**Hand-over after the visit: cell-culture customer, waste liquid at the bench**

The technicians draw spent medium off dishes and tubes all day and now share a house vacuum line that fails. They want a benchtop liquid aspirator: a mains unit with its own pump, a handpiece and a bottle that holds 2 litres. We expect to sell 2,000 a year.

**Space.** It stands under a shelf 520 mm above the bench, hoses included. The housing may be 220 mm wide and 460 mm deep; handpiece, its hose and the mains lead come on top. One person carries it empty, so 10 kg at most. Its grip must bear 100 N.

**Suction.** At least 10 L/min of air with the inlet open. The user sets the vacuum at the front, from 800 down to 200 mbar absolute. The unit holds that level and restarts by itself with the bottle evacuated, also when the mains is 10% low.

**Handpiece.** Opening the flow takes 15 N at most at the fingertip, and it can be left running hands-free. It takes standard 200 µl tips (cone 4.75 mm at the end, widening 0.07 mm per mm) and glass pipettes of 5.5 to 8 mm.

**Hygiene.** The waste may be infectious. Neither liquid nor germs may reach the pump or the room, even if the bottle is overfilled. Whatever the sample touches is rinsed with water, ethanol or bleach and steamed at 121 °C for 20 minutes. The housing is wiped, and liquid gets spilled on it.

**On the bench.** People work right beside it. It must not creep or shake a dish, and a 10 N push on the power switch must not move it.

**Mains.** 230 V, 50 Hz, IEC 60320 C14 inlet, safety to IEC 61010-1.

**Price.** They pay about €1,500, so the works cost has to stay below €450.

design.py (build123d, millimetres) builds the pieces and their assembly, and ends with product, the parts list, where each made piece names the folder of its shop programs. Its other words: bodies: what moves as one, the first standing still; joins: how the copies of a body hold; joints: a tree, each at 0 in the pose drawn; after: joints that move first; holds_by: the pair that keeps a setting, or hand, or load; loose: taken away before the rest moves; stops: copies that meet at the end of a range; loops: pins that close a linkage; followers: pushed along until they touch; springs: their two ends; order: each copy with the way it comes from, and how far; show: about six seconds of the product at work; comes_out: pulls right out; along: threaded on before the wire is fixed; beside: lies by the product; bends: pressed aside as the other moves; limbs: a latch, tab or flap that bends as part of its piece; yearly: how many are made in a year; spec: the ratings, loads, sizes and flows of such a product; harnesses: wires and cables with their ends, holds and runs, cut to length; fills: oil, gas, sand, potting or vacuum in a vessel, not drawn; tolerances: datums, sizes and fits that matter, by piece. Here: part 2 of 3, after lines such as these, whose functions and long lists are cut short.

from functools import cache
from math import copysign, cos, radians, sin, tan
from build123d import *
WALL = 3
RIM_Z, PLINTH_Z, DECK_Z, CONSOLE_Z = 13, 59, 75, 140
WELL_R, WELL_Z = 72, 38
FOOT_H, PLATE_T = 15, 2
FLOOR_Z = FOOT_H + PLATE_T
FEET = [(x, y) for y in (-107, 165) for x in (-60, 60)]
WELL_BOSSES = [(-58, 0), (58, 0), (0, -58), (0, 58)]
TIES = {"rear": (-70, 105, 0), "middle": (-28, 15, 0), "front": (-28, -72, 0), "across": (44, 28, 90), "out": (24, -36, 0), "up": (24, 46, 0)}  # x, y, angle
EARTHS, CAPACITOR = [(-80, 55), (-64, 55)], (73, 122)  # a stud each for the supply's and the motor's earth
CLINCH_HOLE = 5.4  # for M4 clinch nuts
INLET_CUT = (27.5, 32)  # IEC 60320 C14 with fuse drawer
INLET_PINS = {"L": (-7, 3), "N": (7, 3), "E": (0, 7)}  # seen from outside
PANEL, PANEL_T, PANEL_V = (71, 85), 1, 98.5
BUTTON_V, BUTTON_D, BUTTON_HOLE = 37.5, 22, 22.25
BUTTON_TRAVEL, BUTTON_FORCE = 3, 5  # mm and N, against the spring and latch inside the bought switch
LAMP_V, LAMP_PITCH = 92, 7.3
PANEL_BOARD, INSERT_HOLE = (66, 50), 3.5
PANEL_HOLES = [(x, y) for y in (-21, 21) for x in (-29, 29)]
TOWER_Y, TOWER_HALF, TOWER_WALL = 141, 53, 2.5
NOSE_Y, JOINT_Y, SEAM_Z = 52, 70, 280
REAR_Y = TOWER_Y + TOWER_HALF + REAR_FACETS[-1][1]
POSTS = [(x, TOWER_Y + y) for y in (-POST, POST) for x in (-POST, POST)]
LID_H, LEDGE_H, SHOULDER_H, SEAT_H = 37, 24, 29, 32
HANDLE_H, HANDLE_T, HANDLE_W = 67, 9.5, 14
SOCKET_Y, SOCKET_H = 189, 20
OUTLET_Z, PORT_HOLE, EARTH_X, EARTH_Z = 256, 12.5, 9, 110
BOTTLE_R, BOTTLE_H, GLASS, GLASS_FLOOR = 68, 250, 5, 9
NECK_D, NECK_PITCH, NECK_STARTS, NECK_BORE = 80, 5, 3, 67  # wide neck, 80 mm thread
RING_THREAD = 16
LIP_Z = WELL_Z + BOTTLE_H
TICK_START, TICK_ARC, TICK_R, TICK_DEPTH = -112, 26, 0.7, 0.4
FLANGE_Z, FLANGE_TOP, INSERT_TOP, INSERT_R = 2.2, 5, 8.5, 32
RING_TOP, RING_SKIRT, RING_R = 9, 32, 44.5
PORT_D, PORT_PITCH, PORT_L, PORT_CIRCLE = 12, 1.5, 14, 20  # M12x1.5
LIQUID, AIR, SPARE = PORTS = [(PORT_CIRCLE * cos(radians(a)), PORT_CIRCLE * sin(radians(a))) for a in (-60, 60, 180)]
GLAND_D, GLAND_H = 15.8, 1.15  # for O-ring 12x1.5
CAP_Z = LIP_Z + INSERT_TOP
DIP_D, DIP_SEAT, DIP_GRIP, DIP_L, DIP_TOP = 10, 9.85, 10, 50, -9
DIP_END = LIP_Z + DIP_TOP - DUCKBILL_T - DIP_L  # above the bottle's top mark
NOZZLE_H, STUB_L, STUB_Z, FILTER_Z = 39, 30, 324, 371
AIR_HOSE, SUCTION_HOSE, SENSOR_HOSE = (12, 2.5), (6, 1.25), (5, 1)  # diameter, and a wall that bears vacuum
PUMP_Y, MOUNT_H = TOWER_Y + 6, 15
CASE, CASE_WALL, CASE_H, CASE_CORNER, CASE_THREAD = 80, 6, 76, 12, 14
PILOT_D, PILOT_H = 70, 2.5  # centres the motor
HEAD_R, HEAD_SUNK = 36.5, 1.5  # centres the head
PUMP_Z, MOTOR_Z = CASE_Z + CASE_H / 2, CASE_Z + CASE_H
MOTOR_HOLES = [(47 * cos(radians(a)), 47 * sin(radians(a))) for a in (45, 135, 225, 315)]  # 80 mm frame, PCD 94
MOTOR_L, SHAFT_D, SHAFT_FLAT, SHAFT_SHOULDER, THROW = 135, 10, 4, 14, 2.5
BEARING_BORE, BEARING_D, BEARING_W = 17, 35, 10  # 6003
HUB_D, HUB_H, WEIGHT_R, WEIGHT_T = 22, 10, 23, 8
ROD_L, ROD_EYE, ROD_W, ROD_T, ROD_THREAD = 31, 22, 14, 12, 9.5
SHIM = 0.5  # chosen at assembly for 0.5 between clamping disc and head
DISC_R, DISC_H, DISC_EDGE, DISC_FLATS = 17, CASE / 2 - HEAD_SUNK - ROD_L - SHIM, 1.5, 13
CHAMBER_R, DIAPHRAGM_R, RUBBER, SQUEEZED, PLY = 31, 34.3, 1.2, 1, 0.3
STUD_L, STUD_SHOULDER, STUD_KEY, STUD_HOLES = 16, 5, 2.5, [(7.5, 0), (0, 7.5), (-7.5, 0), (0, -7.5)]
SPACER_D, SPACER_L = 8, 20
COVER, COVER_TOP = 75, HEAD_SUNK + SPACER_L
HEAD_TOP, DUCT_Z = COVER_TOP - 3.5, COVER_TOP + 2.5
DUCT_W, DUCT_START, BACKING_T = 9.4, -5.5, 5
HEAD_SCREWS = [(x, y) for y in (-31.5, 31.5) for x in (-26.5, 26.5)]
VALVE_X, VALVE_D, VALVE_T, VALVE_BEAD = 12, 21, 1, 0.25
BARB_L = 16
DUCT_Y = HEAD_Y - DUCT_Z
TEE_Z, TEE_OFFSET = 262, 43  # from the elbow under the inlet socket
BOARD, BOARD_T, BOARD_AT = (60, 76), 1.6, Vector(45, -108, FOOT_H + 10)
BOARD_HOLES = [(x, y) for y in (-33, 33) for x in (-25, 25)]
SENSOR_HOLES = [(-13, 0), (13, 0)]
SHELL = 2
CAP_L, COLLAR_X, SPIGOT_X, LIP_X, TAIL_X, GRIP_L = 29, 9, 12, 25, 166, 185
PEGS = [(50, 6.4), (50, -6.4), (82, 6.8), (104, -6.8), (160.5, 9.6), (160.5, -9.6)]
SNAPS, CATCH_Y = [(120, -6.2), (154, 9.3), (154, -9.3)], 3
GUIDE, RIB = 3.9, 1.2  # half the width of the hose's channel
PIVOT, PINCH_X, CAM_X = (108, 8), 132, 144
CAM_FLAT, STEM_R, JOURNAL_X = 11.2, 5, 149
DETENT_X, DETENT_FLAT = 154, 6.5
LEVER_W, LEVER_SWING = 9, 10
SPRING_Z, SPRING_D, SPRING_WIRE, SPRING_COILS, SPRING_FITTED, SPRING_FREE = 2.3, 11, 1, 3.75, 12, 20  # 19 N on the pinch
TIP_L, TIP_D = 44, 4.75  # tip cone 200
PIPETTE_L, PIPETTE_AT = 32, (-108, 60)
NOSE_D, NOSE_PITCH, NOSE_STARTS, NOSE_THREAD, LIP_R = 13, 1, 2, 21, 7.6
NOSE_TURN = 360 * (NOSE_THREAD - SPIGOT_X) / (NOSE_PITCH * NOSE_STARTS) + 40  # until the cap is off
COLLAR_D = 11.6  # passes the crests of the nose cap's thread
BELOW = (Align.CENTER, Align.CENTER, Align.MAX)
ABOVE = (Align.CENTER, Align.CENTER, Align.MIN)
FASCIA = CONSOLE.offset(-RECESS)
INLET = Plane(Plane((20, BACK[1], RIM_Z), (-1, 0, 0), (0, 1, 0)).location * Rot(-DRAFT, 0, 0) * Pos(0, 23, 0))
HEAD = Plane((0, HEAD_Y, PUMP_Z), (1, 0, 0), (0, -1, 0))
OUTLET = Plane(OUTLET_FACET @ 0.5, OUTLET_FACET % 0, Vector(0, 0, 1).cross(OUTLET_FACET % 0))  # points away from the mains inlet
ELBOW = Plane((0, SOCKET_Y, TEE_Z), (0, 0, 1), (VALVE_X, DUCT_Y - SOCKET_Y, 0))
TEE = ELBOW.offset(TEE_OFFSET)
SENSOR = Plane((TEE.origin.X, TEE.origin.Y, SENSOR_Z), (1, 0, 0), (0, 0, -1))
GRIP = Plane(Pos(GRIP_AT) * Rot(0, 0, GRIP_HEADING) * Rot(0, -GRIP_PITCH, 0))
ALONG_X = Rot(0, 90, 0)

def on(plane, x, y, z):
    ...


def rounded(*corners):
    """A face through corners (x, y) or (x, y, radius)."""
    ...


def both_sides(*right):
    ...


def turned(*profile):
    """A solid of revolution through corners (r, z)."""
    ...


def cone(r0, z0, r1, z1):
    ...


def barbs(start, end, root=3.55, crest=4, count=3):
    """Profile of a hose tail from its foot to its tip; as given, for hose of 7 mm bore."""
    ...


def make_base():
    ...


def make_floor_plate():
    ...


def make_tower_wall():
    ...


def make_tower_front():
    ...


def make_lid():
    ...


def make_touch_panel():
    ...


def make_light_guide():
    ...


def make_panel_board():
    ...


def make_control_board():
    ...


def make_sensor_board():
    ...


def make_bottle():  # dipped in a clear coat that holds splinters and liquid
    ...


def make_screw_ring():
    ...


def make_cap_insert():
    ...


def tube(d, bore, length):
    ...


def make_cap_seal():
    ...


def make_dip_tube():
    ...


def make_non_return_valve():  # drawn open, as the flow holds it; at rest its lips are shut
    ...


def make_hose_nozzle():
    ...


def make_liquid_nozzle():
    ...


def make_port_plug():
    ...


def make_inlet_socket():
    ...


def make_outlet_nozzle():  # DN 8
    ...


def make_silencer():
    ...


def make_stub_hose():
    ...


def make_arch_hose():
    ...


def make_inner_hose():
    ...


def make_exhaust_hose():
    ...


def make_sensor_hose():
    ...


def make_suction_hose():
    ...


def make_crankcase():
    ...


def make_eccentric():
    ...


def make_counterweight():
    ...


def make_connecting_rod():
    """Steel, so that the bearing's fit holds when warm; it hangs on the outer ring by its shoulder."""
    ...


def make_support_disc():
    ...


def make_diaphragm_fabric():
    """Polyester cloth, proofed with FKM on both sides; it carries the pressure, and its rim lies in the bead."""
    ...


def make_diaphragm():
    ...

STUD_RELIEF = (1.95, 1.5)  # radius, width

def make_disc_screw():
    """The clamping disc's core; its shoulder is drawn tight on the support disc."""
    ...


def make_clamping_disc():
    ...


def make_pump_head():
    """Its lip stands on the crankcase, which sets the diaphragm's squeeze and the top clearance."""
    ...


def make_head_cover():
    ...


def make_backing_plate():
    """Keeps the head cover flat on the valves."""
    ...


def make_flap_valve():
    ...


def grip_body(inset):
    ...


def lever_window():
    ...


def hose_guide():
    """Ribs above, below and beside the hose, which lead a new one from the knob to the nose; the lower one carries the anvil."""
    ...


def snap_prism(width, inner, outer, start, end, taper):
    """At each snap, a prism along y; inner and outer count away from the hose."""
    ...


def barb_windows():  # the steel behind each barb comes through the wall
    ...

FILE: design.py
@cache
def grip_shells():
    """Both shells as one."""
    with BuildPart() as shells:
        add(grip_body(0))
        with Locations((58, -409.5), (58, 409.5)):
            Cylinder(400, 30, mode=Mode.SUBTRACT)  # finger flats
        with BuildSketch():  # marks for the knob's two settings
            add(rounded((157, -13.5), (TAIL_X - 0.3, -12.2), (TAIL_X - 0.2, 0), (TAIL_X - 0.3, 12.2), (157, 13.5)))
        extrude(amount=0.7, both=True)
        add(grip_body(SHELL), mode=Mode.SUBTRACT)
        with BuildPart():
            with BuildSketch(Plane.XZ):
                with Locations((JOURNAL_X, 0)):
                    Rectangle(1.6, 44)  # bears the knob next to its cam
                with Locations((PINCH_X, SPRING_Z + SPRING_FITTED)):
                    Rectangle(SPRING_D + 1, 6, align=(Align.CENTER, Align.MIN))  # spring seat between two ribs
                    with GridLocations(SPRING_D + 0.6 + RIB, 0, 2, 1), Locations((0, 2)):
                        Rectangle(RIB, 8)
                for x, z in PEGS:
                    with Locations((x, z + copysign(3, z))):
                        SlotOverall(10.4, 4.4, rotation=90)
            extrude(amount=16, both=True, taper=-0.6)
            add(hose_guide())
            for side in (1, -1):
                with Locations(Location((PIVOT[0], 0, PIVOT[1]), (90 * side, 0, 0))):
                    add(cone(2.6, LEVER_W / 2 + 0.25, 2.9, 16))
            add(grip_body(SHELL / 2), mode=Mode.INTERSECT)
        with Locations(ALONG_X):
            add(cone(LIP_R, LIP_X, LIP_R, CAP_L))
            add(turned((0, LIP_X), (GUIDE - 0.1, LIP_X), (GUIDE - 0.1, CAP_L - 1), (GUIDE + 0.6, CAP_L + SHELL), (GUIDE - 0.3, CAP_L + 6), (0, CAP_L + 6)), mode=Mode.SUBTRACT)  # funnel
            add(cone(STEM_R + 0.1, JOURNAL_X - 2, STEM_R + 0.1, TAIL_X), mode=Mode.SUBTRACT)
        with Locations((PIVOT[0], 0, PIVOT[1])):
            Cylinder(1.02, 14.4, rotation=(90, 0, 0), mode=Mode.SUBTRACT)
        add(lever_window(), mode=Mode.SUBTRACT)
    return shells.part


def make_left_shell():
    with BuildPart() as shell:
        add(grip_shells())
        split(bisect_by=Plane.XZ, keep=Keep.BOTTOM)
        with Locations(ALONG_X):  # threaded nose, which holds the pipette adapter
            add(turned((5.1, SPIGOT_X), (NOSE_D / 2, SPIGOT_X), (NOSE_D / 2, LIP_X - 2.5, 0.4), (LIP_R, LIP_X - 2), (LIP_R, LIP_X), (GUIDE - 0.1, LIP_X), (4.95, SPIGOT_X + 6)))
        with BuildPart():
            add(snap_prism(2.8, 1.2, 9, 0.5, 16, -0.6))  # posts with a barb each
            for x, z in SNAPS:
                with BuildSketch(Plane.YZ.offset(x)):
                    add(rounded(*[(y, z + copysign(h, z)) for y, h in ((1, 1.3), (CATCH_Y - 0.4, 0.6), (CATCH_Y, 0.6), (CATCH_Y, 1.3))]))
                extrude(amount=1.3, both=True)
            with BuildSketch(Plane.XZ.offset(3)):  # leaf that clicks on the knob's flats
                with Locations((DETENT_X, -DETENT_FLAT - 0.05)):
                    Rectangle(5, RIB, align=(Align.CENTER, Align.MAX))
            extrude(amount=-19, taper=-0.5)
            add(grip_body(SHELL / 2), mode=Mode.INTERSECT)
        add(barb_windows(), mode=Mode.SUBTRACT)
        with Locations(*[(x, 0, z) for x, z in PEGS]):
            Cylinder(1, 7, rotation=(90, 0, 0), mode=Mode.SUBTRACT)
    return shell.part


def make_right_shell():
    with BuildPart() as shell:
        add(grip_shells())
        split(bisect_by=Plane.XZ, keep=Keep.TOP)
        with BuildSketch(Plane.XZ):
            with Locations(*PEGS):
                RegularPolygon(1.1, 6)  # their corners crush in the other shell's holes
        extrude(amount=-3)
        with BuildPart():  # arms whose eyes snap over the barbs
            add(snap_prism(5.4, 0, 1.1, 0, -16, -0.6))
            add(snap_prism(5.4, 0, 1.1, 0, CATCH_Y + 1.5, 0.6))
            add(snap_prism(3, -1, 2, 0, CATCH_Y + 0.03, 0), mode=Mode.SUBTRACT)
            add(grip_body(SHELL / 2), mode=Mode.INTERSECT)
    return shell.part


def make_lever():
    seat, tail = SPRING_D / 2 + 0.3, CAM_X + 3.5
    blade = [(39, 22, 1), (60, 19.4, 60), (94, 15.2, 4), (104.5, 5, 4)]
    arm = [(119.5, 4, 3), (125.5, 0.5), (PINCH_X - 2.2, 0.5), (PINCH_X, -1.2, 1.2), (PINCH_X + 2.2, 0.5), (138.8, 0.5), (141.8, 5.2, 1.5), (tail, 5.2), (tail, 7.4, 1), (139.8, 7.4, 1),
           (PINCH_X + seat, SPRING_Z), (PINCH_X - seat, SPRING_Z), (124, 7.2, 2)]
    back = [(114, 8.6, 6), (109, 11.4), (96, 19.3, 6), (60, 23.6, 100), (39, 24.4, 1)]
    with BuildPart() as lever:
        with BuildSketch(Plane.XZ):
            add(rounded(*blade, *arm, *back))
        extrude(amount=LEVER_W / 2, both=True, taper=1)
        with Locations((PIVOT[0], 0, PIVOT[1])):
            Cylinder(1.1, LEVER_W, rotation=(90, 0, 0), mode=Mode.SUBTRACT)
        with Locations((PIVOT[0] - 4.3, 0, PIVOT[1] + 2.3)):
            Cylinder(1.7, LEVER_W, rotation=(90, 0, 0), mode=Mode.SUBTRACT)  # cores the hub
        with BuildSketch(Plane((PINCH_X, 0, SPRING_Z - 0.2))):  # two lugs centre the spring
            Circle(SPRING_D / 2 - SPRING_WIRE - 0.3)
            Rectangle(5.6, SPRING_D, mode=Mode.SUBTRACT)
            Rectangle(SPRING_D, 4, mode=Mode.INTERSECT)
        extrude(amount=1.3)
    return lever.part


KNOB_BORE = [(3.2, CAM_X), (3.45, TAIL_X + 1), (5.6, TAIL_X + 6), (5.8, GRIP_L)]


def make_knob():
    with BuildPart() as knob:
        inside, outside = TAIL_X - SHELL - 0.15, TAIL_X + 0.15
        add(turned((0, CAM_X + 1), (4.4, CAM_X + 1), (4.4, CAM_X + 3), (STEM_R, CAM_X + 4), (STEM_R, inside - 2), (7, inside - 2), (7, inside), (STEM_R, inside), (STEM_R, outside), (10.3, outside),
                   (9, GRIP_L - 2, 1.5), (7, GRIP_L - 2), (6.8, GRIP_L), (0, GRIP_L)))
        with BuildSketch(Plane.XY.offset(CAM_X)):  # cam under the lever's tail; its flat holds continuous flow, and its steep flanks run back to shut
            Circle(4.5)
            add(rounded((0, -4.5), (5, -5.4), (5, 5.4), (0, 4.5)))
            with Locations((CAM_FLAT - 5.15, 0)):
                Circle(5.5)
            with Locations((CAM_FLAT, 0)):
                Rectangle(2, 10, align=(Align.MIN, Align.CENTER), mode=Mode.SUBTRACT)
        extrude(amount=3)
        with BuildSketch(Plane.XY.offset(DETENT_X)):  # a flat for each setting
            RectangleRounded(2 * DETENT_FLAT, 5.6, 0.5)
        extrude(amount=2, both=True)
        with PolarLocations(11, 10):
            add(cone(1.6, TAIL_X + 3, 2.8, GRIP_L), mode=Mode.SUBTRACT)
        with BuildSketch(Plane.XY.offset(outside)):  # pointer
            with Locations((0, -9.5)):
                SlotOverall(4.6, 2.2, rotation=90)
        extrude(amount=15, taper=1)
        add(turned((0, CAM_X), *KNOB_BORE, (0, GRIP_L)), mode=Mode.SUBTRACT)
    return knob.part


def make_nose_cap():
    end = CAP_L - 0.5
    with BuildPart() as cap:
        add(turned((4.8, 0), (6.6, 0, 1), (8.8, 14, 60), (9.5, end), (LIP_R + 0.16, end), (LIP_R + 0.1, NOSE_THREAD + 1), (NOSE_D / 2, NOSE_THREAD), (NOSE_D / 2, COLLAR_X), (4.65, COLLAR_X)))
        with PolarLocations(10.6, 8):
            add(cone(3.2, 4, 2.2, 20), mode=Mode.SUBTRACT)
    return cap.part


SMALL_BARB = 9
ADAPTER_BORE = [(1.65, -TIP_L), (1.15, -10.5), (1.25, SPIGOT_X + SMALL_BARB)]


def make_tip_adapter():
    with BuildPart() as adapter:
        add(turned(*ADAPTER_BORE[::-1], (TIP_D / 2, -TIP_L), (TIP_D / 2 + 0.35, 10 - TIP_L), (4.5, -2), (4.5, COLLAR_X), (COLLAR_D / 2, COLLAR_X), (COLLAR_D / 2, SPIGOT_X), *barbs(SPIGOT_X, ADAPTER_BORE[-1][1], 1.95, 2.25, 2)))
    return adapter.part


def make_pipette_adapter():
    """Takes the tip adapter's place under the nose cap; its bore grips pipettes of 8 down to 5.5 mm."""
    collar = SPIGOT_X - COLLAR_X
    with BuildPart() as adapter:
        add(turned((4.4, 0), (COLLAR_D / 2, 0), (COLLAR_D / 2, collar), (4.9, collar), (4.7, 9), (3.6, 16), (3.4, PIPETTE_L),
                   (1.75, PIPETTE_L), (1.75, PIPETTE_L - SMALL_BARB), (2.4, 22), (2.55, 16), (3.65, 9), (3.85, 2)))
    return adapter.part


def make_lever_spring():
    return tube(SPRING_D, SPRING_D - 2 * SPRING_WIRE, SPRING_FITTED)


# ---------------------------------------------------------------- Bought parts

def make_motor():
    with BuildPart() as motor:
        with BuildSketch():
            RectangleRounded(CASE, CASE, CASE_CORNER)
            with Locations(*MOTOR_HOLES):
                Circle(2.75, mode=Mode.SUBTRACT)
        extrude(amount=8)
        bore, pilot = SHAFT_SHOULDER / 2 + 0.05, PILOT_D / 2 - 0.04
        add(turned((bore, -2), (pilot, -2), (pilot, 8), (41, 8), (41, MOTOR_L - 22), (42, MOTOR_L - 22), (42, MOTOR_L, 6), (0, MOTOR_L), (0, 70), (bore, 70)))
        with Locations((0, 0, MOTOR_L)), PolarLocations(22, 12):
            Box(18, 4, 6, mode=Mode.SUBTRACT)  # fan cowl
        with Locations((-44, 0, 20)):
            Box(11, 16, 12, align=ABOVE)  # lead outlet
    return motor.part


def make_motor_shaft():  # counterweight and eccentric are pushed up to its shoulder
    shoulder = BEARING_W / 2 + HUB_H + WEIGHT_T - CASE_H / 2
    with BuildPart() as shaft:
        add(turned((0, -44), (SHAFT_D / 2, -44), (SHAFT_D / 2, shoulder), (SHAFT_SHOULDER / 2, shoulder), (SHAFT_SHOULDER / 2, 70), (0, 70)))
        with Locations((0, SHAFT_FLAT + 1, -44)):
            Box(SHAFT_D, 2, 28, align=ABOVE, mode=Mode.SUBTRACT)
    return shaft.part


def make_capacitor():
    with BuildPart() as capacitor:
        Box(13, 12, 2.5, align=ABOVE)
        Hole(2.15)
        with Locations((31, 0)):
            Box(50, 37, 25, align=ABOVE)
        with Locations((59.5, -6, 10), (59.5, 6, 10)):
            Box(7, 4.8, 0.8)
    return capacitor.part


def make_mains_inlet():
    with BuildPart() as inlet:
        with BuildSketch():
            RectangleRounded(31, 36, 2)
        extrude(amount=3)
        with BuildSketch():
            RectangleRounded(INLET_CUT[0] - 0.4, INLET_CUT[1] - 0.4, 2.3)
        extrude(amount=-24)
        with BuildSketch(Plane.XY.offset(3)):
            add(both_sides((12.3, -3.3), (12.3, 8.3), (7.3, 13.3)))
        extrude(amount=-16.5, mode=Mode.SUBTRACT)
        for pole, place in INLET_PINS.items():
            with Locations((*place, -14)):
                Box(2, 4, 15.5 if pole == "E" else 12.5, align=ABOVE)
                Box(0.8, 4, 16, align=BELOW)
        with Locations((0, -10.2, 3)):
            Box(23, 7, 1)  # fuse drawer
        with BuildSketch(Plane.XZ):  # snaps
            add(both_sides((INLET_CUT[0] / 2 + 0.7, -WALL - 0.1), (INLET_CUT[0] / 2 - 0.5, -WALL - 7)))
            Rectangle(25, 30, mode=Mode.SUBTRACT)
        extrude(amount=4, both=True)
    return inlet.part


def make_power_switch():
    with BuildPart() as switch:
        add(turned((0, -20), (10, -20), (10, -12), (BUTTON_D / 2, -12), (BUTTON_D / 2, 0), (14.5, 0), (14.5, 3, 1), (13, 3.5), (11, 12, 1.5), (7.1, 12), (7.1, 5), (0, 5)))
        with Locations((-4, 0, -20), (4, 0, -20)):
            Box(0.5, 2.8, 6, align=BELOW)
    return switch.part


def make_power_button():
    with BuildPart() as button:
        add(turned((0, 8), (7, 8), (7, 12.5, 1), (0, 12.5)))
    return button.part


def make_filter():
    half = [(29, 0.8), (3, 0.8), (3, 33), *barbs(16, 33)[::-1], *barbs(5, 16, 5, 6, 2)[::-1], (6, 4.5), (29, 2.6), (29.5, 3.2), (32, 3.2, 1)]
    with BuildPart() as disc:
        add(turned(*half, *[(c[0], -c[1], *c[2:]) for c in reversed(half)]))
        with Locations((0, 0, 2)), PolarLocations(18, 24):
            Box(22, 0.8, 2.6, align=ABOVE)
    return disc.part


def make_sensor_tee():
    with BuildPart() as tee:
        add(turned((0, -5 - BARB_L), *barbs(-5, -5 - BARB_L)[::-1], (5.5, -5), (5.5, 5), *barbs(5, 5 + BARB_L), (0, 5 + BARB_L)))
        with Locations(ALONG_X):
            add(turned((0, 0), (2.5, 0), (2.5, 7), *barbs(7, 16, 1.6, 1.9, 2), (0, 16)))
            Cylinder(0.9, 16, align=ABOVE, mode=Mode.SUBTRACT)
        Hole(3)
    return tee.part


def make_hose_elbow():
    with BuildPart() as elbow:
        Box(11, 11, 11)
        with Locations(Location(), ALONG_X):
            add(turned((0, 5), *barbs(5, 5 + BARB_L), (0, 5 + BARB_L)))
            Cylinder(2.8, 5 + BARB_L, align=ABOVE, mode=Mode.SUBTRACT)
        Box(6, 6, 6, mode=Mode.SUBTRACT)
    return elbow.part


def make_hose_connector():
    half = [(3.2, 0.75), *barbs(0.75, 0.75 + SMALL_BARB, 1.8, 2.1, 2), (1.2, 0.75 + SMALL_BARB)]
    with BuildPart() as connector:
        add(turned(*half, *[(r, -z) for r, z in reversed(half)]))
    return connector.part


def make_pressure_sensor():
    with BuildPart() as sensor:
        Box(7.5, 7.5, 4, align=ABOVE)
        add(turned((0.8, 4), (1.7, 4), (1.6, 11), (0.8, 11)))
    return sensor.part


def make_pump_mount():
    with BuildPart() as mount:
        add(turned((0, -10), (2, -10), (2, 0), (7.5, 0), (7.5, MOUNT_H), (2, MOUNT_H), (2, MOUNT_H + 10), (0, MOUNT_H + 10)))
    return mount.part


def make_foot():
    with BuildPart() as foot:
        add(turned((4.5, 0), (8.5, 0, 1.5), (10, FOOT_H), (2.15, FOOT_H), (2.15, FOOT_H - 4.2), (4.5, FOOT_H - 4.2)))
    return foot.part


def make_clinch_nut():
    with BuildPart() as clinch:
        add(turned((2, -0.9), (CLINCH_HOLE / 2, -0.9), (CLINCH_HOLE / 2, 0), (3.95, 0), (3.95, 2), (2, 2)))
    return clinch.part


def make_lock_nut():
    with BuildPart() as lock:
        add(nut(4, 7, 3.2))
        add(turned((2, 3.2), (3.3, 3.2), (2.8, 5), (2, 5)))
    return lock.part


def make_o_ring():
    with BuildPart() as ring:
        Torus((PORT_D + 1.5) / 2, 0.75)
    return ring.part


def nut(d, flats, height):
    with BuildPart() as part:
        with BuildSketch():
            RegularPolygon(flats / 2, 6, major_radius=False)
            Circle(d / 2, mode=Mode.SUBTRACT)
        extrude(amount=height)
    return part.part


PILLAR_H, PILLAR_STUD = DECK_Z - WALL - FLOOR_Z, 10


def make_pillar():
    with BuildPart() as pillar:
        add(nut(4, 7, PILLAR_H))
        add(cone(2, 10, 2, PILLAR_H + PILLAR_STUD))
    return pillar.part


def screw(d, length, head_d, head_h, key=0):
    """A socket screw for that key, or else a pan head with a cross recess."""
    with BuildPart() as part:
        add(turned((0, -length), (d / 2 - 0.4, -length), (d / 2, 0.4 - length), (d / 2, 0), (0, 0)))
        if head_h:
            add(turned((0, 0), (head_d / 2, 0), (head_d / 2, head_h, 0.4 if key else head_h / 2), (0, head_h)))
        with BuildSketch(Plane.XY.offset(head_h)):
            if key:
                RegularPolygon(key / 2, 6, major_radius=False)
            else:
                Rectangle(d, d / 4)
                Rectangle(d / 4, d)
        extrude(amount=-d / 2, mode=Mode.SUBTRACT)
    return part.part


if __name__ == "__main__":
    foot, pillar, mount, o_ring = make_foot(), make_pillar(), make_pump_mount(), make_o_ring()
    stub, nozzle, valve = make_stub_hose(), make_hose_nozzle(), make_flap_valve()
    pan_screw, foot_screw, board_screw, base_screw = screw(4, 8, 8, 3.1), screw(4, 10, 8, 3.1), screw(3, 6, 5.6, 2.4), screw(3.5, 13, 6.6, 2.9)
    lid_screw, head_screw, motor_screw, set_screw = screw(4, 16, 7, 4, 3), screw(4, 35, 7, 4, 3), screw(5, 20, 8.5, 5, 4), screw(5, 8, 5, 0, 2.5)
    standoff, port_nut, clinch_nut, lock_nut = tube(4.2, 3, 10), nut(PORT_D, 18, 6), make_clinch_nut(), make_lock_nut()
    stud, lock_washer, earth_nut = cone(2, 0, 2, 12), tube(8, 4.3, 0.5), nut(4, 7, 3.2)
    panel_insert, panel_screw, sensor_screw, spacer = turned((1.25, -WALL), (INSERT_HOLE / 2, -WALL), (INSERT_HOLE / 2, 0), (1.25, 0)), screw(2.5, 4, 4.5, 2.5, 2), screw(2.9, 9.5, 5.5, 2.4), tube(SPACER_D, 4.3, SPACER_L)
    earths = [*[(Pos(x, y, FOOT_H), PLATE_T) for x, y in EARTHS], (Location((EARTH_X, REAR_Y, EARTH_Z), (90, 0, 0)), TOWER_WALL)]
    flip = Rot(180, 0, 0)
    shaft, crank = Pos(0, PUMP_Y, PUMP_Z), Pos(0, PUMP_Y + THROW, PUMP_Z)
    head, grip, fascia, outlet = HEAD.location, GRIP.location, FASCIA.location, OUTLET.location
    hub_top = BEARING_W / 2 + HUB_H
    assembly = Compound(children=[
        Location((0, 0, 0)) * make_base(),  # Base-1
        Pos(0, 0, FOOT_H) * make_floor_plate(),  # Floor plate-1
        *[Pos(x, y) * foot for x, y in FEET],  # Foot
        *[Pos(x, y, FOOT_H - 4.2) * flip * foot_screw for x, y in FEET],  # Foot screw
        *[Pos(x, y, FLOOR_Z) * clinch_nut for x, y in FEET],  # Clinch nut
        *[Pos(x, y, FOOT_H) * flip * base_screw for x, y in WELL_BOSSES],  # Base screw
        *[Pos(x, y, FLOOR_Z) * pillar for x, y in POSTS],  # Pillar
        *[Pos(x, y, FOOT_H) * flip * pan_screw for x, y in POSTS],  # Pillar screw
        Pos(0, 0, DECK_Z) * make_tower_wall(),  # Tower wall-1
        Pos(0, 0, DECK_Z) * make_tower_front(),  # Tower front-1
        Pos(0, 0, SEAM_Z) * make_lid(),  # Lid-1
        *[Pos(x, y, SEAM_Z + WALL) * lid_screw for x, y in POSTS],  # Lid screw
        Pos(0, SOCKET_Y, SEAM_Z + SEAT_H) * make_inlet_socket(),  # Inlet socket-1
        Pos(0, SOCKET_Y, SEAM_Z + SEAT_H - WALL) * flip * port_nut,  # Port nut-1
        outlet * make_outlet_nozzle(),  # Outlet nozzle-1
        outlet * Pos(0, 0, -TOWER_WALL * OUTLET.z_dir.Y) * flip * port_nut,  # Port nut-2
        outlet * Pos(0, 0, 4) * make_silencer(),  # Silencer-1
        fascia * Pos(0, PANEL_V) * make_touch_panel(),  # Touch panel-1
        fascia * Pos(0, LAMP_V) * make_light_guide(),  # Light guide-1
        fascia * Pos(0, LAMP_V, -WALL) * Rot(0, 180, 0) * make_panel_board(),  # Panel board-1
        *[fascia * Pos(x, LAMP_V + y) * panel_insert for x, y in PANEL_HOLES],  # Panel insert
        *[fascia * Pos(x, LAMP_V + y, -WALL - BOARD_T) * flip * panel_screw for x, y in PANEL_HOLES],  # Panel screw
        fascia * Pos(0, BUTTON_V) * make_power_switch(),  # Power switch-1
        fascia * Pos(0, BUTTON_V) * make_power_button(),  # Power button-1
        fascia * Pos(0, BUTTON_V, -WALL) * flip * nut(BUTTON_D, 25, 3),  # Switch nut-1
        INLET.location * make_mains_inlet(),  # Mains inlet-1
        Pos(BOARD_AT) * make_control_board(),  # Control board-1
        SENSOR.location * make_sensor_board(),  # Sensor board-1
        SENSOR.location * Pos(0, 0, BOARD_T) * make_pressure_sensor(),  # Pressure sensor-1
        *[SENSOR.location * Pos(x, y, BOARD_T) * sensor_screw for x, y in SENSOR_HOLES],  # Sensor screw
        *[Pos(BOARD_AT + (x, y, -10)) * standoff for x, y in BOARD_HOLES],  # Standoff
        *[Pos(BOARD_AT + (x, y, BOARD_T)) * board_screw for x, y in BOARD_HOLES],  # Board screw
        Pos(*CAPACITOR, FLOOR_Z) * Rot(0, 0, -90) * make_capacitor(),  # Capacitor-1
        Pos(*CAPACITOR, FOOT_H) * stud,  # Capacitor stud-1
        Pos(*CAPACITOR, FLOOR_Z + 2.5) * lock_nut,  # Capacitor nut-1
        *[place * stud for place, wall in earths],  # Earth stud
        *[place * Pos(0, 0, wall + 0.8) * lock_washer for place, wall in earths],  # Lock washer
        *[place * Pos(0, 0, wall + 1.3) * earth_nut for place, wall in earths],  # Earth nut
        *[Pos(x, PUMP_Y + y, FLOOR_Z) * mount for x, y in MOTOR_HOLES],  # Pump mount
        *[Pos(x, PUMP_Y + y, FOOT_H) * flip * lock_nut for x, y in MOTOR_HOLES],  # Mount nut
        shaft * make_crankcase(),  # Crankcase-1
        Pos(0, PUMP_Y, MOTOR_Z) * make_motor(),  # Motor-1
        Pos(0, PUMP_Y, MOTOR_Z) * make_motor_shaft(),  # Motor shaft-1
        *[Pos(x, PUMP_Y + y, MOTOR_Z + 8) * motor_screw for x, y in MOTOR_HOLES],  # Motor screw
        crank * make_eccentric(),  # Eccentric-1
        shaft * Pos(0, 0, hub_top) * make_counterweight(),  # Counterweight-1
        *[shaft * Pos(0, SHAFT_FLAT + 8, hub_top + z) * Rot(-90, 0, 0) * set_screw for z in (-HUB_H / 2, WEIGHT_T / 2)],  # Set screw
        crank * Pos(0, 0, -BEARING_W / 2) * tube(22.8, BEARING_BORE, BEARING_W),  # Bearing inner ring-1
        crank * Pos(0, 0, -BEARING_W / 2) * tube(BEARING_D, 22.9, BEARING_W),  # Bearing outer ring-1
        crank * make_connecting_rod(),  # Connecting rod-1
        head * Pos(0, 0, -THROW - DISC_H - SHIM) * tube(10, 5.06, SHIM),  # Shim-1
        head * Pos(0, 0, -THROW) * make_support_disc(),  # Support disc-1
        head * make_diaphragm(),  # Diaphragm-1
        head * make_diaphragm_fabric(),  # Diaphragm fabric-1
        head * Pos(0, 0, RUBBER - THROW) * make_clamping_disc(),  # Clamping disc-1
        head * Pos(0, 0, RUBBER - THROW) * make_disc_screw(),  # Disc screw-1
        head * make_pump_head(),  # Pump head-1
        head * Pos(VALVE_X, 0, HEAD_TOP) * Rot(0, 180, 0) * valve,  # Flap valve-1
        head * Pos(-VALVE_X, 0, HEAD_TOP - VALVE_T) * valve,  # Flap valve-2
        head * make_head_cover(),  # Head cover-1
        *[head * Pos(x, y, HEAD_SUNK) * spacer for x, y in HEAD_SCREWS],  # Head spacer
        head * Pos(0, 0, COVER_TOP) * make_backing_plate(),  # Backing plate-1
        *[head * Pos(x, y, COVER_TOP + BACKING_T) * head_screw for x, y in HEAD_SCREWS],  # Head screw
        TEE.location * make_sensor_tee(),  # Sensor tee-1
        ELBOW.location * Pos(0, 0, (TEE_OFFSET - STUB_L) / 2) * stub,  # Stub hose-1
        ELBOW.location * make_hose_elbow(),  # Hose elbow-1
        ELBOW.location * ALONG_X * Pos(0, 0, 7) * stub,  # Stub hose-3
        Location((0, 0, 0)) * make_inner_hose(),  # Inner hose-1
        Location((0, 0, 0)) * make_exhaust_hose(),  # Exhaust hose-1
        TEE.location * ALONG_X * Pos(0, 0, 7.5) * make_sensor_hose(),  # Sensor hose-1
        Pos(0, 0, WELL_Z) * Rot(0, 0, TICK_START) * make_bottle(),  # Bottle-1
        Pos(0, 0, LIP_Z) * make_cap_seal(),  # Cap seal-1
        Pos(0, 0, LIP_Z) * make_cap_insert(),  # Cap insert-1
        Pos(0, 0, LIP_Z) * make_screw_ring(),  # Screw ring-1
        Pos(*LIQUID, DIP_END) * make_dip_tube(),  # Dip tube-1
        Pos(*LIQUID, LIP_Z + DIP_TOP) * make_non_return_valve(),  # Non-return valve-1
        *[Pos(x, y, CAP_Z - GLAND_H / 2) * o_ring for x, y in PORTS],  # O-ring
        Pos(0, SOCKET_Y, SEAM_Z + SEAT_H + SOCKET_H - GLAND_H / 2) * o_ring,  # O-ring-4
        Pos(*LIQUID, CAP_Z) * make_liquid_nozzle(),  # Liquid nozzle-1
        Pos(*SPARE, CAP_Z) * make_port_plug(),  # Port plug-1
        Pos(*AIR, CAP_Z) * nozzle,  # Hose nozzle-1
        Pos(0, SOCKET_Y, SEAM_Z + SEAT_H + SOCKET_H) * Rot(0, 0, 90) * nozzle,  # Hose nozzle-2
        Pos(*AIR, STUB_Z) * stub,  # Stub hose-2
        Pos(*AIR, FILTER_Z) * make_filter(),  # Filter-1
        Location((0, 0, 0)) * make_arch_hose(),  # Arch hose-1
        Location((0, 0, 0)) * make_suction_hose(),  # Suction hose-1
        grip * make_left_shell(),  # Left shell-1
        grip * make_right_shell(),  # Right shell-1
        grip * make_lever(),  # Lever-1
        grip * Pos(PIVOT[0], 7, PIVOT[1]) * Rot(90, 0, 0) * cone(1, 0, 1, 14),  # Pivot pin-1
        grip * Pos(PINCH_X, 0, SPRING_Z) * make_lever_spring(),  # Lever spring-1
        grip * ALONG_X * make_knob(),  # Knob-1
        grip * ALONG_X * make_nose_cap(),  # Nose cap-1
        grip * ALONG_X * make_tip_adapter(),  # Tip adapter-1
        Pos(PIPETTE_AT) * make_pipette_adapter(),  # Pipette adapter-1
        Pos(*PIPETTE_AT, PIPETTE_L + 0.75) * make_hose_connector(),  # Hose connector-1
    ])


def thread(male, d, pitch, start, end, axis=(0, 0, 1), at=(0, 0, 0)):
    return {"male": male, "d": d, "pitch": pitch, "from": list(Vector(at) + Vector(axis) * start), "to": list(Vector(at) + Vector(axis) * end)}


def copies(name, count=4):
    return [f"{name}-{k + 1}" for k in range(count)]


def put(names, way, travel):
    return {"put": [names] if isinstance(names, str) else names, "from": list(way), "travel": travel}


def laid(name):
    return {"put": [name], "in_place": "threaded"}


def crank_point(y):
    return [0, PUMP_Y + y, PUMP_Z]


UP, BACKWARD = Vector(0, 0, 1), Vector(0, 1, 0)
WHITE, BLUE, BLACK, MILKY = "#e4e6f2 plastic", "#5b8fcb plastic", "black plastic", "translucent white"
PORT_THREAD = [thread(True, PORT_D, PORT_PITCH, 0, -PORT_L)]
SHANK_THREAD = [thread(True, PORT_D, PORT_PITCH, 0, -12)]
THREADS = {
    "Bottle": [thread(True, NECK_D, NECK_PITCH, BOTTLE_H - 1, BOTTLE_H - 24) | {"starts": NECK_STARTS}],
    "Screw ring": [thread(False, NECK_D, NECK_PITCH, -RING_THREAD, 0) | {"starts": NECK_STARTS}],
    "Cap insert": [thread(False, PORT_D, PORT_PITCH, INSERT_TOP - GLAND_H, INSERT_TOP - PORT_L - 1.5, at=p) for p in PORTS],
    "Hose nozzle": PORT_THREAD, "Liquid nozzle": PORT_THREAD, "Port plug": PORT_THREAD, "Outlet nozzle": SHANK_THREAD,
    "Inlet socket": SHANK_THREAD + [thread(False, PORT_D, PORT_PITCH, SOCKET_H - GLAND_H, SOCKET_H - PORT_L - 1.5)],
    "Left shell": [thread(True, NOSE_D, NOSE_PITCH, SPIGOT_X, LIP_X - 2.8, axis=(1, 0, 0)) | {"starts": NOSE_STARTS}],
    "Nose cap": [thread(False, NOSE_D, NOSE_PITCH, NOSE_THREAD, COLLAR_X) | {"starts": NOSE_STARTS}],
    "Disc screw": [thread(True, 5, 0.8, -STUD_L, -RUBBER - STUD_RELIEF[1])],
    "Support disc": [thread(False, 5, 0.8, 0, -DISC_H)],
    "Connecting rod": [thread(False, 5, 0.8, -ROD_L, ROD_THREAD - ROD_L, axis=(0, 1, 0))],
}
MADE = {
    "Base": ("ABS V0", WHITE), "Floor plate": ("galvanised steel DX51D", "zinc steel"), "Tower wall": ("aluminium 6063-T6", "aluminium"),
    "Tower front": ("ABS V0", BLUE), "Lid": ("PC-ABS V0", BLUE), "Touch panel": ("PET", BLACK), "Light guide": ("PC", "#7fb2ff translucent plastic"),
    **dict.fromkeys(("Panel board", "Control board", "Sensor board"), ("FR4", "green")),
    "Bottle": ("borosilicate glass 3.3", "clear"), "Screw ring": ("PP", BLUE), "Cap insert": ("PP", BLUE), "Cap seal": ("rubber EPDM", "black rubber"), "Dip tube": ("PTFE", "white plastic"),
    "Hose nozzle": ("PPS-GF40", BLACK), "Liquid nozzle": ("PP", BLACK), "Port plug": ("PPS-GF40", BLACK), "Inlet socket": ("PPS-GF40", BLACK), "Outlet nozzle": ("ETFE", BLACK),
    **dict.fromkeys(("Silencer", "Stub hose", "Arch hose", "Inner hose", "Exhaust hose", "Sensor hose", "Suction hose"), ("silicone", MILKY)),
    **dict.fromkeys(("Crankcase", "Support disc"), ("aluminium 6061-T6", "aluminium")),
    "Connecting rod": ("mild steel S235", "blackened steel"), "Disc screw": ("stainless steel 303", "stainless steel"), "Diaphragm fabric": ("fabric", "white fabric"),
    "Eccentric": ("free-cutting steel 11SMnPb30", "blackened steel"), "Counterweight": ("mild steel S235", "blackened steel"), "Backing plate": ("mild steel S235", "zinc steel"),
    # The ETFE and PTFE of the pump are carbon-filled grades
    "Diaphragm": ("rubber FKM", "black rubber"), "Clamping disc": ("ETFE", BLACK), "Pump head": ("PTFE", "dark grey plastic"), "Head cover": ("ETFE", BLACK), "Flap valve": ("rubber FFKM", "black rubber"),
    "Left shell": ("PP-GF30", WHITE), "Right shell": ("PP-GF30", WHITE), "Lever": ("PPS-GF40", BLACK), "Knob": ("PPS-GF40", BLACK), "Nose cap": ("PPS-GF40", BLACK),
    "Tip adapter": ("PP", BLACK), "Pipette adapter": ("silicone", "black rubber"), "Lever spring": ("stainless spring steel 301", "stainless steel"),
}
# It restarts against full vacuum: 0.85 bar on 1860 mm2 of diaphragm ask 0.40 N m, and mains that is 10% low gives 0.49
MOTOR = "capacitor-run motor 230 V 75 W, 1300 rpm, high-slip rotor, starting torque 0.6 N m, flange 80, body 82 x 135, shaft 10 mm, with fan and thermal cut-out"
SWITCH = f"latching mains push button 22 mm, 250 V 5 A, operating force {BUTTON_FORCE} N, travel {BUTTON_TRAVEL} mm, plastic bezel"
PIECES = {name: {"folder": name.lower().replace(" ", "_"), "material": material, "finish": finish} for name, (material, finish) in MADE.items()} | {
    "Motor": {"bought": MOTOR, "material": "aluminium and steel with copper", "finish": "grey paint", "grams": 2900},

    "Motor shaft": {"bought": MOTOR, "material": "steel", "finish": "steel", "grams": 120},
    "Capacitor": {"bought": "motor run capacitor 6 uF 450 V, 50 x 37 x 25, 4.8 mm tabs", "material": "abs filled with film and resin", "finish": BLACK, "grams": 60},
    "Mains inlet": {"bought": "IEC appliance inlet C14, 10 A, with fuse 5 x 20 T 2 A, snap-in, 3 mm panel, solder tags", "material": "pa6", "finish": BLACK, "grams": 17},
    "Power switch": {"bought": SWITCH, "material": "pa6", "finish": BLACK, "grams": 14, "threads": [thread(True, BUTTON_D, 1, 0, -12)]},
    "Power button": {"bought": SWITCH, "material": "PC", "finish": "#2f9fd6 plastic", "grams": 1},
    "Switch nut": {"bought": SWITCH, "material": "pa6", "finish": BLACK, "grams": 1, "threads": [thread(False, BUTTON_D, 1, 0, 3)]},
    "Pressure sensor": {"bought": "absolute pressure sensor MPXHZ6115AC6U, 15 to 115 kPa, 5 V, ported", "material": "PPS", "finish": BLACK, "grams": 0.5},
    "Filter": {"bought": "hydrophobic PTFE membrane disc filter 0.2 um, 64 mm, stepped barbs", "material": "PP", "finish": "#ebe9f5 plastic", "grams": 17},
    "Sensor tee": {"bought": "reducing tee for hoses of 7, 3 and 7 mm bore", "material": "PP", "finish": "white plastic", "grams": 2},
    "Pump mount": {"bought": "anti-vibration bobbin 15 x 15, 40 Shore A, 27 N/mm pressing, 5 N/mm sideways, two M4 studs 10 mm", "material": "zinc steel and rubber", "finish": "black rubber", "grams": 8,
                   "threads": [thread(True, 4, 0.7, 0, -10), thread(True, 4, 0.7, MOUNT_H, MOUNT_H + 10)]},
    "Pillar": {"bought": "male-female hexagon standoff M4 x 55 + 10, 7 across flats, brass", "material": "brass", "finish": "nickel", "grams": 20,
               "threads": [thread(False, 4, 0.7, 0, 10), thread(True, 4, 0.7, PILLAR_H, PILLAR_H + PILLAR_STUD)]},
    "Foot": {"bought": "screw-on instrument foot 20 x 15, M4", "material": "rubber", "finish": "black rubber", "grams": 5},
    "O-ring": {"bought": "ORING 12x1.5", "material": "rubber EPDM"},
    "Hose elbow": {"bought": "elbow connector for hose of 7 mm bore", "material": "PP", "finish": "white plastic", "grams": 2},
    "Hose connector": {"bought": "straight connector for hose of 3.5 mm bore", "material": "PP", "finish": "white plastic", "grams": 0.2},
    "Non-return valve": {"bought": "duckbill valve, silicone, flange 9.4 x 1.2, body 7.4 x 12", "material": "silicone", "finish": MILKY, "grams": 0.2},
    "Head spacer": {"bought": "aluminium round spacer M4 x 20, plain, outside 8", "material": "aluminium", "finish": "plain aluminium", "grams": 1.93},
    "Panel insert": {"bought": "INSERT M2.5x3"}, "Panel screw": {"bought": "ISO4762 M2.5x4"}, "Sensor screw": {"bought": "TAPPING 2.9x9.5"},
    "Shim": {"bought": "shim ring 5 x 10 x 0.5, steel, DIN 988", "material": "steel strip, cold rolled", "finish": "steel", "grams": 0.23},
    "Lock washer": {"bought": "toothed lock washer DIN 6798 A 4.3", "material": "spring steel", "finish": "zinc steel", "grams": 0.2},
    "Pivot pin": {"bought": "ISO2338 2x14", "material": "stainless steel 316"},
    # 6003-2RS C3: sealed and greased for life, with the wider clearance as both rings are pressed
    **{f"Bearing {ring} ring": {"bought": "BEARING 6003", "material": "steel, 2RS, radial clearance C3"} for ring in ("inner", "outer")},
    "Foot screw": {"bought": "ISO7045 M4x10"}, "Clinch nut": {"bought": "CLINCH M4"}, "Pillar screw": {"bought": "ISO7045 M4x8"}, "Capacitor stud": {"bought": "STUD M4x12"}, "Capacitor nut": {"bought": "ISO10511 M4"},
    "Mount nut": {"bought": "ISO10511 M4"}, "Board screw": {"bought": "ISO7045 M3x6"}, "Base screw": {"bought": "TAPPING 3.5x13"},
    "Lid screw": {"bought": "ISO4762 M4x16"}, "Head screw": {"bought": "ISO4762 M4x35"}, "Motor screw": {"bought": "ISO4762 M5x20"}, "Set screw": {"bought": "ISO4026 M5x8"},
    "Standoff": {"bought": "STANDOFF M3x10"}, "Earth stud": {"bought": "STUD M4x12"}, "Earth nut": {"bought": "ISO4032 M4"}, "Port nut": {"bought": "ISO4035 M12x1.5"},
}
for name, threads in THREADS.items():
    PIECES[name]["threads"] = threads
PIECES["Suction hose"]["tube"] = SUCTION_HOSE[0]
PIECES["Dip tube"]["flexible"] = True  # PTFE tubing with a 1 mm wall


def ties(*names):
    return {name: {"tie": "Floor plate-1", "at": [*TIES[name][:2], FLOOR_Z + 4.5], "along": -BACKWARD.rotate(Axis.Z, TIES[name][2])} for name in names}


# The housing's leads are soldered and shrink-sleeved on the bench; each ends in a plug, which is reached with the housing held 80 mm up
MAINS_PLUG = {"by": "Mini-Fit 2x2", "at": [TIES["rear"][0] - 4, 150, FLOOR_Z + 7]}
HARNESSES = [
    {"name": "Inlet", "after": "Mains inlet-1",
     "ends": {"inlet": {"on": "Mains inlet-1", "by": "solder", "at": on(INLET, 0, 1, -28), "out": -UP, "pins": {pole: on(INLET, x, y - 2, -28) for pole, (x, y) in INLET_PINS.items()}},
              "plug": MAINS_PLUG | {"out": BACKWARD, "mates": "Mains.plug", "after": "@housing"}},
     "runs": [{"via": ["inlet", 160, [-50, 203, 26], "plug"], "cover": "sleeve"}],
     "wires": [["L", "inlet.L", "plug.1", "0.5 mm2 brown", 0.7], ["N", "inlet.N", "plug.4", "0.5 mm2 blue", 0.7], ["PE", "inlet.E", "plug.2", "0.75 mm2 green-yellow"]]},
    {"name": "Switch", "after": "Switch nut-1",
     "ends": {"switch": {"on": "Power switch-1", "by": "solder", "at": on(FASCIA, 0, BUTTON_V, -26), "out": BACKWARD, "row": [1, 0, 0], "pitch": 8},
              "board": {"board": "Control board-1", "ref": "J4", "keyed": "black housing", "after": "@housing"}},
     "runs": [{"via": ["switch", 150, "board"], "cover": "sleeve"}],
     "wires": [["L", "switch.1", "board.2", "0.5 mm2 brown", 0.7], ["LIVE", "switch.2", "board.1", "0.5 mm2 brown", 0.7]]},
    {"name": "Mains", "after": "@pump",
     "ends": {"plug": MAINS_PLUG | {"out": -BACKWARD, "mates": "Inlet.plug"},
              "supply": {"board": "Control board-1", "ref": "J1"},
              "relay": {"board": "Control board-1", "ref": "J2", "keyed": "red housing"},
              "motor": {"on": "Motor-1", "by": "lead", "at": [-46, PUMP_Y, MOTOR_Z + 20], "out": -UP, "row": [0, 1, 0], "pitch": 2.5},
              "capacitor": {"on": "Capacitor-1", "by": "spade 4.8", "at": [CAPACITOR[0], CAPACITOR[1] - 63, FLOOR_Z + 10], "out": -BACKWARD, "row": [1, 0, 0], "pitch": 12},
              "earth": {"on": "Earth stud-1", "by": "ring M4", "at": [*EARTHS[0], FLOOR_Z], "out": BACKWARD, "row": UP},
              "bond": {"on": "Earth stud-2", "by": "ring M4", "at": [*EARTHS[1], FLOOR_Z], "out": BACKWARD, "row": UP}},
     "holds": ties("rear", "middle", "front", "across"),
     "runs": [{"via": ["plug", 36, "rear", 105, "middle", 90, "front"], "cover": "sleeve"}, {"via": ["motor", 140, [-47, PUMP_Y, DECK_Z], "rear"], "cover": "sleeve"},
              {"via": ["middle", 85, "across", 41, "capacitor"], "cover": "sleeve"}, ["rear", 42, "earth"], ["rear", 42, "bond"], ["front", 120, "supply"], ["front", 110, "relay"]],
     "wires": [["L", "plug.1", "supply.1", "0.5 mm2 brown", 0.7], ["N", "plug.4", "supply.2", "0.5 mm2 blue", 0.7],
               ["MOTOR", "relay.1", "motor.1", "0.5 mm2 black", 0.7], ["N", "relay.2", "motor.2", "0.5 mm2 blue", 0.7],
               ["CAP1", "motor.3", "capacitor.1", "0.5 mm2 red", 0.6], ["CAP2", "motor.4", "capacitor.2", "0.5 mm2 white", 0.6],
               ["PE", "plug.2", "earth.1", "0.75 mm2 green-yellow"], ["PE", "motor.5", "bond.1", "0.75 mm2 green-yellow"]]},
    {"name": "Tower earth", "after": "Pillar-1",
     "ends": {"inlet": {"on": "Mains inlet-1", "by": "solder", "at": on(INLET, 0, 9, -27), "out": UP},
              "tower": {"on": "Earth stud-3", "by": "ring M4", "at": [EARTH_X, REAR_Y - TOWER_WALL, EARTH_Z], "out": -UP, "row": -BACKWARD}},
     "runs": [["inlet", 65, "tower"]],
     "wires": [["PE", "inlet.1", "tower.1", "0.75 mm2 green-yellow"]]},
    {"name": "Sensor", "after": "@pump",
     "ends": {"control": {"board": "Control board-1", "ref": "J5"}, "sensor": {"board": "Sensor board-1", "ref": "J1"}},
     "holds": ties("out", "up") | {name: {"tie": "Inner hose-1", "at": [VALVE_X + 8.5, DUCT_Y, z], "along": UP} for name, z in (("low", 135), ("high", 210))},
     "runs": [{"via": ["control", 65, "out", 85, "up", 155, "low", 80, "high", 130, "sensor"], "cover": "sleeve"}],
     "wires": [[net, f"control.{k}", f"sensor.{k}", f"AWG26 {colour}", 0.01] for k, (net, colour) in enumerate((("+5V", "red"), ("PRESSURE", "white"), ("GND", "black")), 1)]},
    {"name": "Panel", "after": "@pump",
     "ends": {"control": {"board": "Control board-1", "ref": "J3"}, "panel": {"board": "Panel board-1", "ref": "J1"}},
     "runs": [{"via": ["control", 165, "panel"], "cover": "sleeve"}],
     "wires": [[net, f"control.{k}", f"panel.{k}", f"AWG26 {colour}", 0.05] for k, (net, colour) in enumerate((("+5V", "red"), ("PRESSURE", "white"), ("GND", "black"), ("PUMP", "yellow")), 1)]},
]

SPEC = {
    "grams": 8300, "volts": 230, "watts": 150, "range_c": [10, 121],  # only bottle and handpiece are steamed; the unit works to 40 C
    "mates": [["Tip adapter-1", "tip cone 200"]],
    "wetted": ["Tip adapter-1", "Pipette adapter-1", "Hose connector-1", "Suction hose-1", "Liquid nozzle-1", "Cap insert-1", "Dip tube-1", "Non-return valve-1", "Cap seal-1", "O-ring-1", "Bottle-1"],
    "meets": ["water", "ethanol", "bleach", "autoclave"],
    "loads": [{"on": "Lid-1", "newtons": 100, "way": UP, "at": [0, WELL_R + 8, SEAM_Z + HANDLE_H - HANDLE_T]}, {"joint": "lever", "newtons": 100}],
    "flows": [{"of": "water", "bar": 0.85, "in": on(GRIP, 2 - TIP_L, 0, 0), "out": [*LIQUID, DIP_END + 2], "open": {"lever": LEVER_SWING}, "shut": {"lever": 0}, "bore": 2},
              {"of": "air", "bar": 0.85, "in": [*AIR, LIP_Z - 10], "out": on(OUTLET, 0, 0, 25), "open": {"inlet flap": 8, "outlet flap": 8}}],
    "acts": [
        {"act": "screw cap", "joint": "ring", "from": 380, "to": 0, "grip": "Screw ring-1", "at": [RING_R - 1, 0, LIP_Z - 10], "hold": "Bottle-1",
         "by": [["Cap seal-1", "Cap insert-1"], ["Screw ring-1", "Bottle-1"]], "curve": [[380, 30], [10, 60], [0, 3000]], "source": "worked"},
        {"act": "set the full bottle in its well", "joint": "bottle", "from": 130, "to": 0, "grip": "Bottle-1", "at": [BOTTLE_R, 0, 190], "hold": "Base-1", "by": ["weight"], "curve": [[130, -34], [0, -34]], "source": "worked"},
        {"act": "hose on barb", "joint": "arch", "from": 20, "to": 0, "grip": "Arch hose-1", "at": [6, SOCKET_Y, 362], "hold": "Filter-1",
         "by": [["Arch hose-1", "Hose nozzle-2"], ["Arch hose-1", "Filter-1"]], "curve": [[20, 0], [17, 0], [12, 25], [0, 60]], "source": "worked"},
        {"act": "suction hose on barb", "joint": "hose", "from": 12, "to": 0, "grip": "Suction hose-1", "at": [LIQUID[0] + 3, LIQUID[1], CAP_Z + 30], "hold": "Bottle-1",
         "by": [["Suction hose-1", "Liquid nozzle-1"]], "curve": [[12, 0], [8, 0], [4.5, 9], [0, 18]], "source": "worked"},
        {"act": "tip on", "mate": "tip 200", "grip": "Left shell-1", "at": on(GRIP, 90, 11.2, 0), "by": ["taper"], "curve": [[0, 0], [6, 1], [7, 10]], "source": "estimated from usual values"},
        {"act": "key press", "joint": "power", "from": 0, "to": BUTTON_TRAVEL, "grip": "Power button-1", "at": on(FASCIA, 0, BUTTON_V, 12.5), "hold": "Base-1",
         "by": [["Power button-1", "Power switch-1"]], "curve": [[0, 1.5], [1.7, BUTTON_FORCE], [2.5, 3], [BUTTON_TRAVEL, 6]], "source": "rated force of the switch; the rest from usual values"},
        {"act": "press the lever to draw liquid", "joint": "lever", "from": 0, "to": LEVER_SWING, "grip": "Lever-1", "at": on(GRIP, 43, 0, 24), "hold": "Left shell-1",
         "by": ["Lever spring-1"], "curve": [[0, 7], [LEVER_SWING, 10.5]], "source": "worked"},
        {"act": "knob detent", "joint": "knob", "from": 0, "to": 180, "grip": "Knob-1", "at": on(GRIP, 175, 9.6, 0), "hold": "Left shell-1",
         "by": ["Lever spring-1", ["Knob-1", "Lever-1"], ["Knob-1", "Left shell-1"]], "curve": [[0, 20], [18, 55], [45, 25], [75, 25], [90, 115], [125, 210], [150, 210], [175, 110], [180, 125]], "source": "worked"},
        {"act": "unscrew the nose cap", "joint": "nose cap", "from": 0, "to": NOSE_TURN, "grip": "Nose cap-1", "at": on(GRIP, 25, 9.3, 0), "hold": "Left shell-1",
         "by": [["Nose cap-1", "Tip adapter-1"]], "curve": [[0, 150], [30, 10], [NOSE_TURN, 5]], "source": "estimated from usual values"},
    ],
}

product = {
    "name": "Benchtop liquid aspirator with a 2 L glass bottle",
    "yearly": 2000,
    "pieces": PIECES,
    "bodies": {
        "frame": ["Base-1"],  # with the pump, which sways a little on its rubber mounts
        "crank": ["Motor shaft-1", "Eccentric-1", "Counterweight-1", *copies("Set screw", 2), "Bearing inner ring-1"],
        "rod": ["Connecting rod-1", "Bearing outer ring-1", "Shim-1", "Support disc-1", "Clamping disc-1", "Disc screw-1"],
        "button": ["Power button-1"],
        "bottle": ["Bottle-1", "Cap seal-1", "Cap insert-1", "Dip tube-1", "Non-return valve-1", *copies("O-ring", 3), "Liquid nozzle-1", "Port plug-1", "Hose nozzle-1", "Stub hose-2", "Filter-1"],
        "ring": ["Screw ring-1"],
        "arch": ["Arch hose-1"],
        "handpiece": ["Left shell-1", "Right shell-1", "Pivot pin-1", "Lever spring-1", "Tip adapter-1", "Suction hose-1"],
        "nose cap": ["Nose cap-1"],
        "lever": ["Lever-1"],
        "knob": ["Knob-1"],
    },
    "joins": [
        *[[name, "Floor plate-1", "press"] for name in (*copies("Standoff"), *copies("Clinch nut"), *copies("Earth stud", 2), "Capacitor stud-1")], ["Earth stud-3", "Tower wall-1", "press"],
        ["Touch panel-1", "Base-1", "glue"], ["Light guide-1", "Touch panel-1", "glue"], *[[name, "Base-1", "press"] for name in copies("Panel insert")],
        ["Mains inlet-1", "Base-1", "snap"], ["Pressure sensor-1", "Sensor board-1", "solder"], ["Right shell-1", "Left shell-1", "snap"],
        ["Bearing inner ring-1", "Eccentric-1", "press"], ["Bearing outer ring-1", "Connecting rod-1", "press"],
        ["Clamping disc-1", "Disc screw-1", "overmould"], ["Diaphragm-1", "Diaphragm fabric-1", "overmould"],
        *[[name, "Crankcase-1", "glue"] for name in (*copies("Motor screw"), *copies("Head screw"))],  # thread locker
        ["Set screw-1", "Eccentric-1", "glue"], ["Set screw-2", "Counterweight-1", "glue"], ["Disc screw-1", "Connecting rod-1", "glue"],  # thread locker
        ["Dip tube-1", "Cap insert-1", "press"], ["Right shell-1", "Left shell-1", "press"], ["Silencer-1", "Outlet nozzle-1", "press"],
        *[[name, barb, "press"] for name, *ends in (
            ("Inner hose-1", "Head cover-1", "Sensor tee-1"), ("Stub hose-1", "Sensor tee-1", "Hose elbow-1"), ("Stub hose-3", "Hose elbow-1", "Inlet socket-1"),
            ("Sensor hose-1", "Sensor tee-1", "Pressure sensor-1"), ("Pipette adapter-1", "Hose connector-1"),
            ("Exhaust hose-1", "Head cover-1", "Outlet nozzle-1"), ("Stub hose-2", "Hose nozzle-1", "Filter-1"), ("Suction hose-1", "Tip adapter-1")) for barb in ends],
    ],
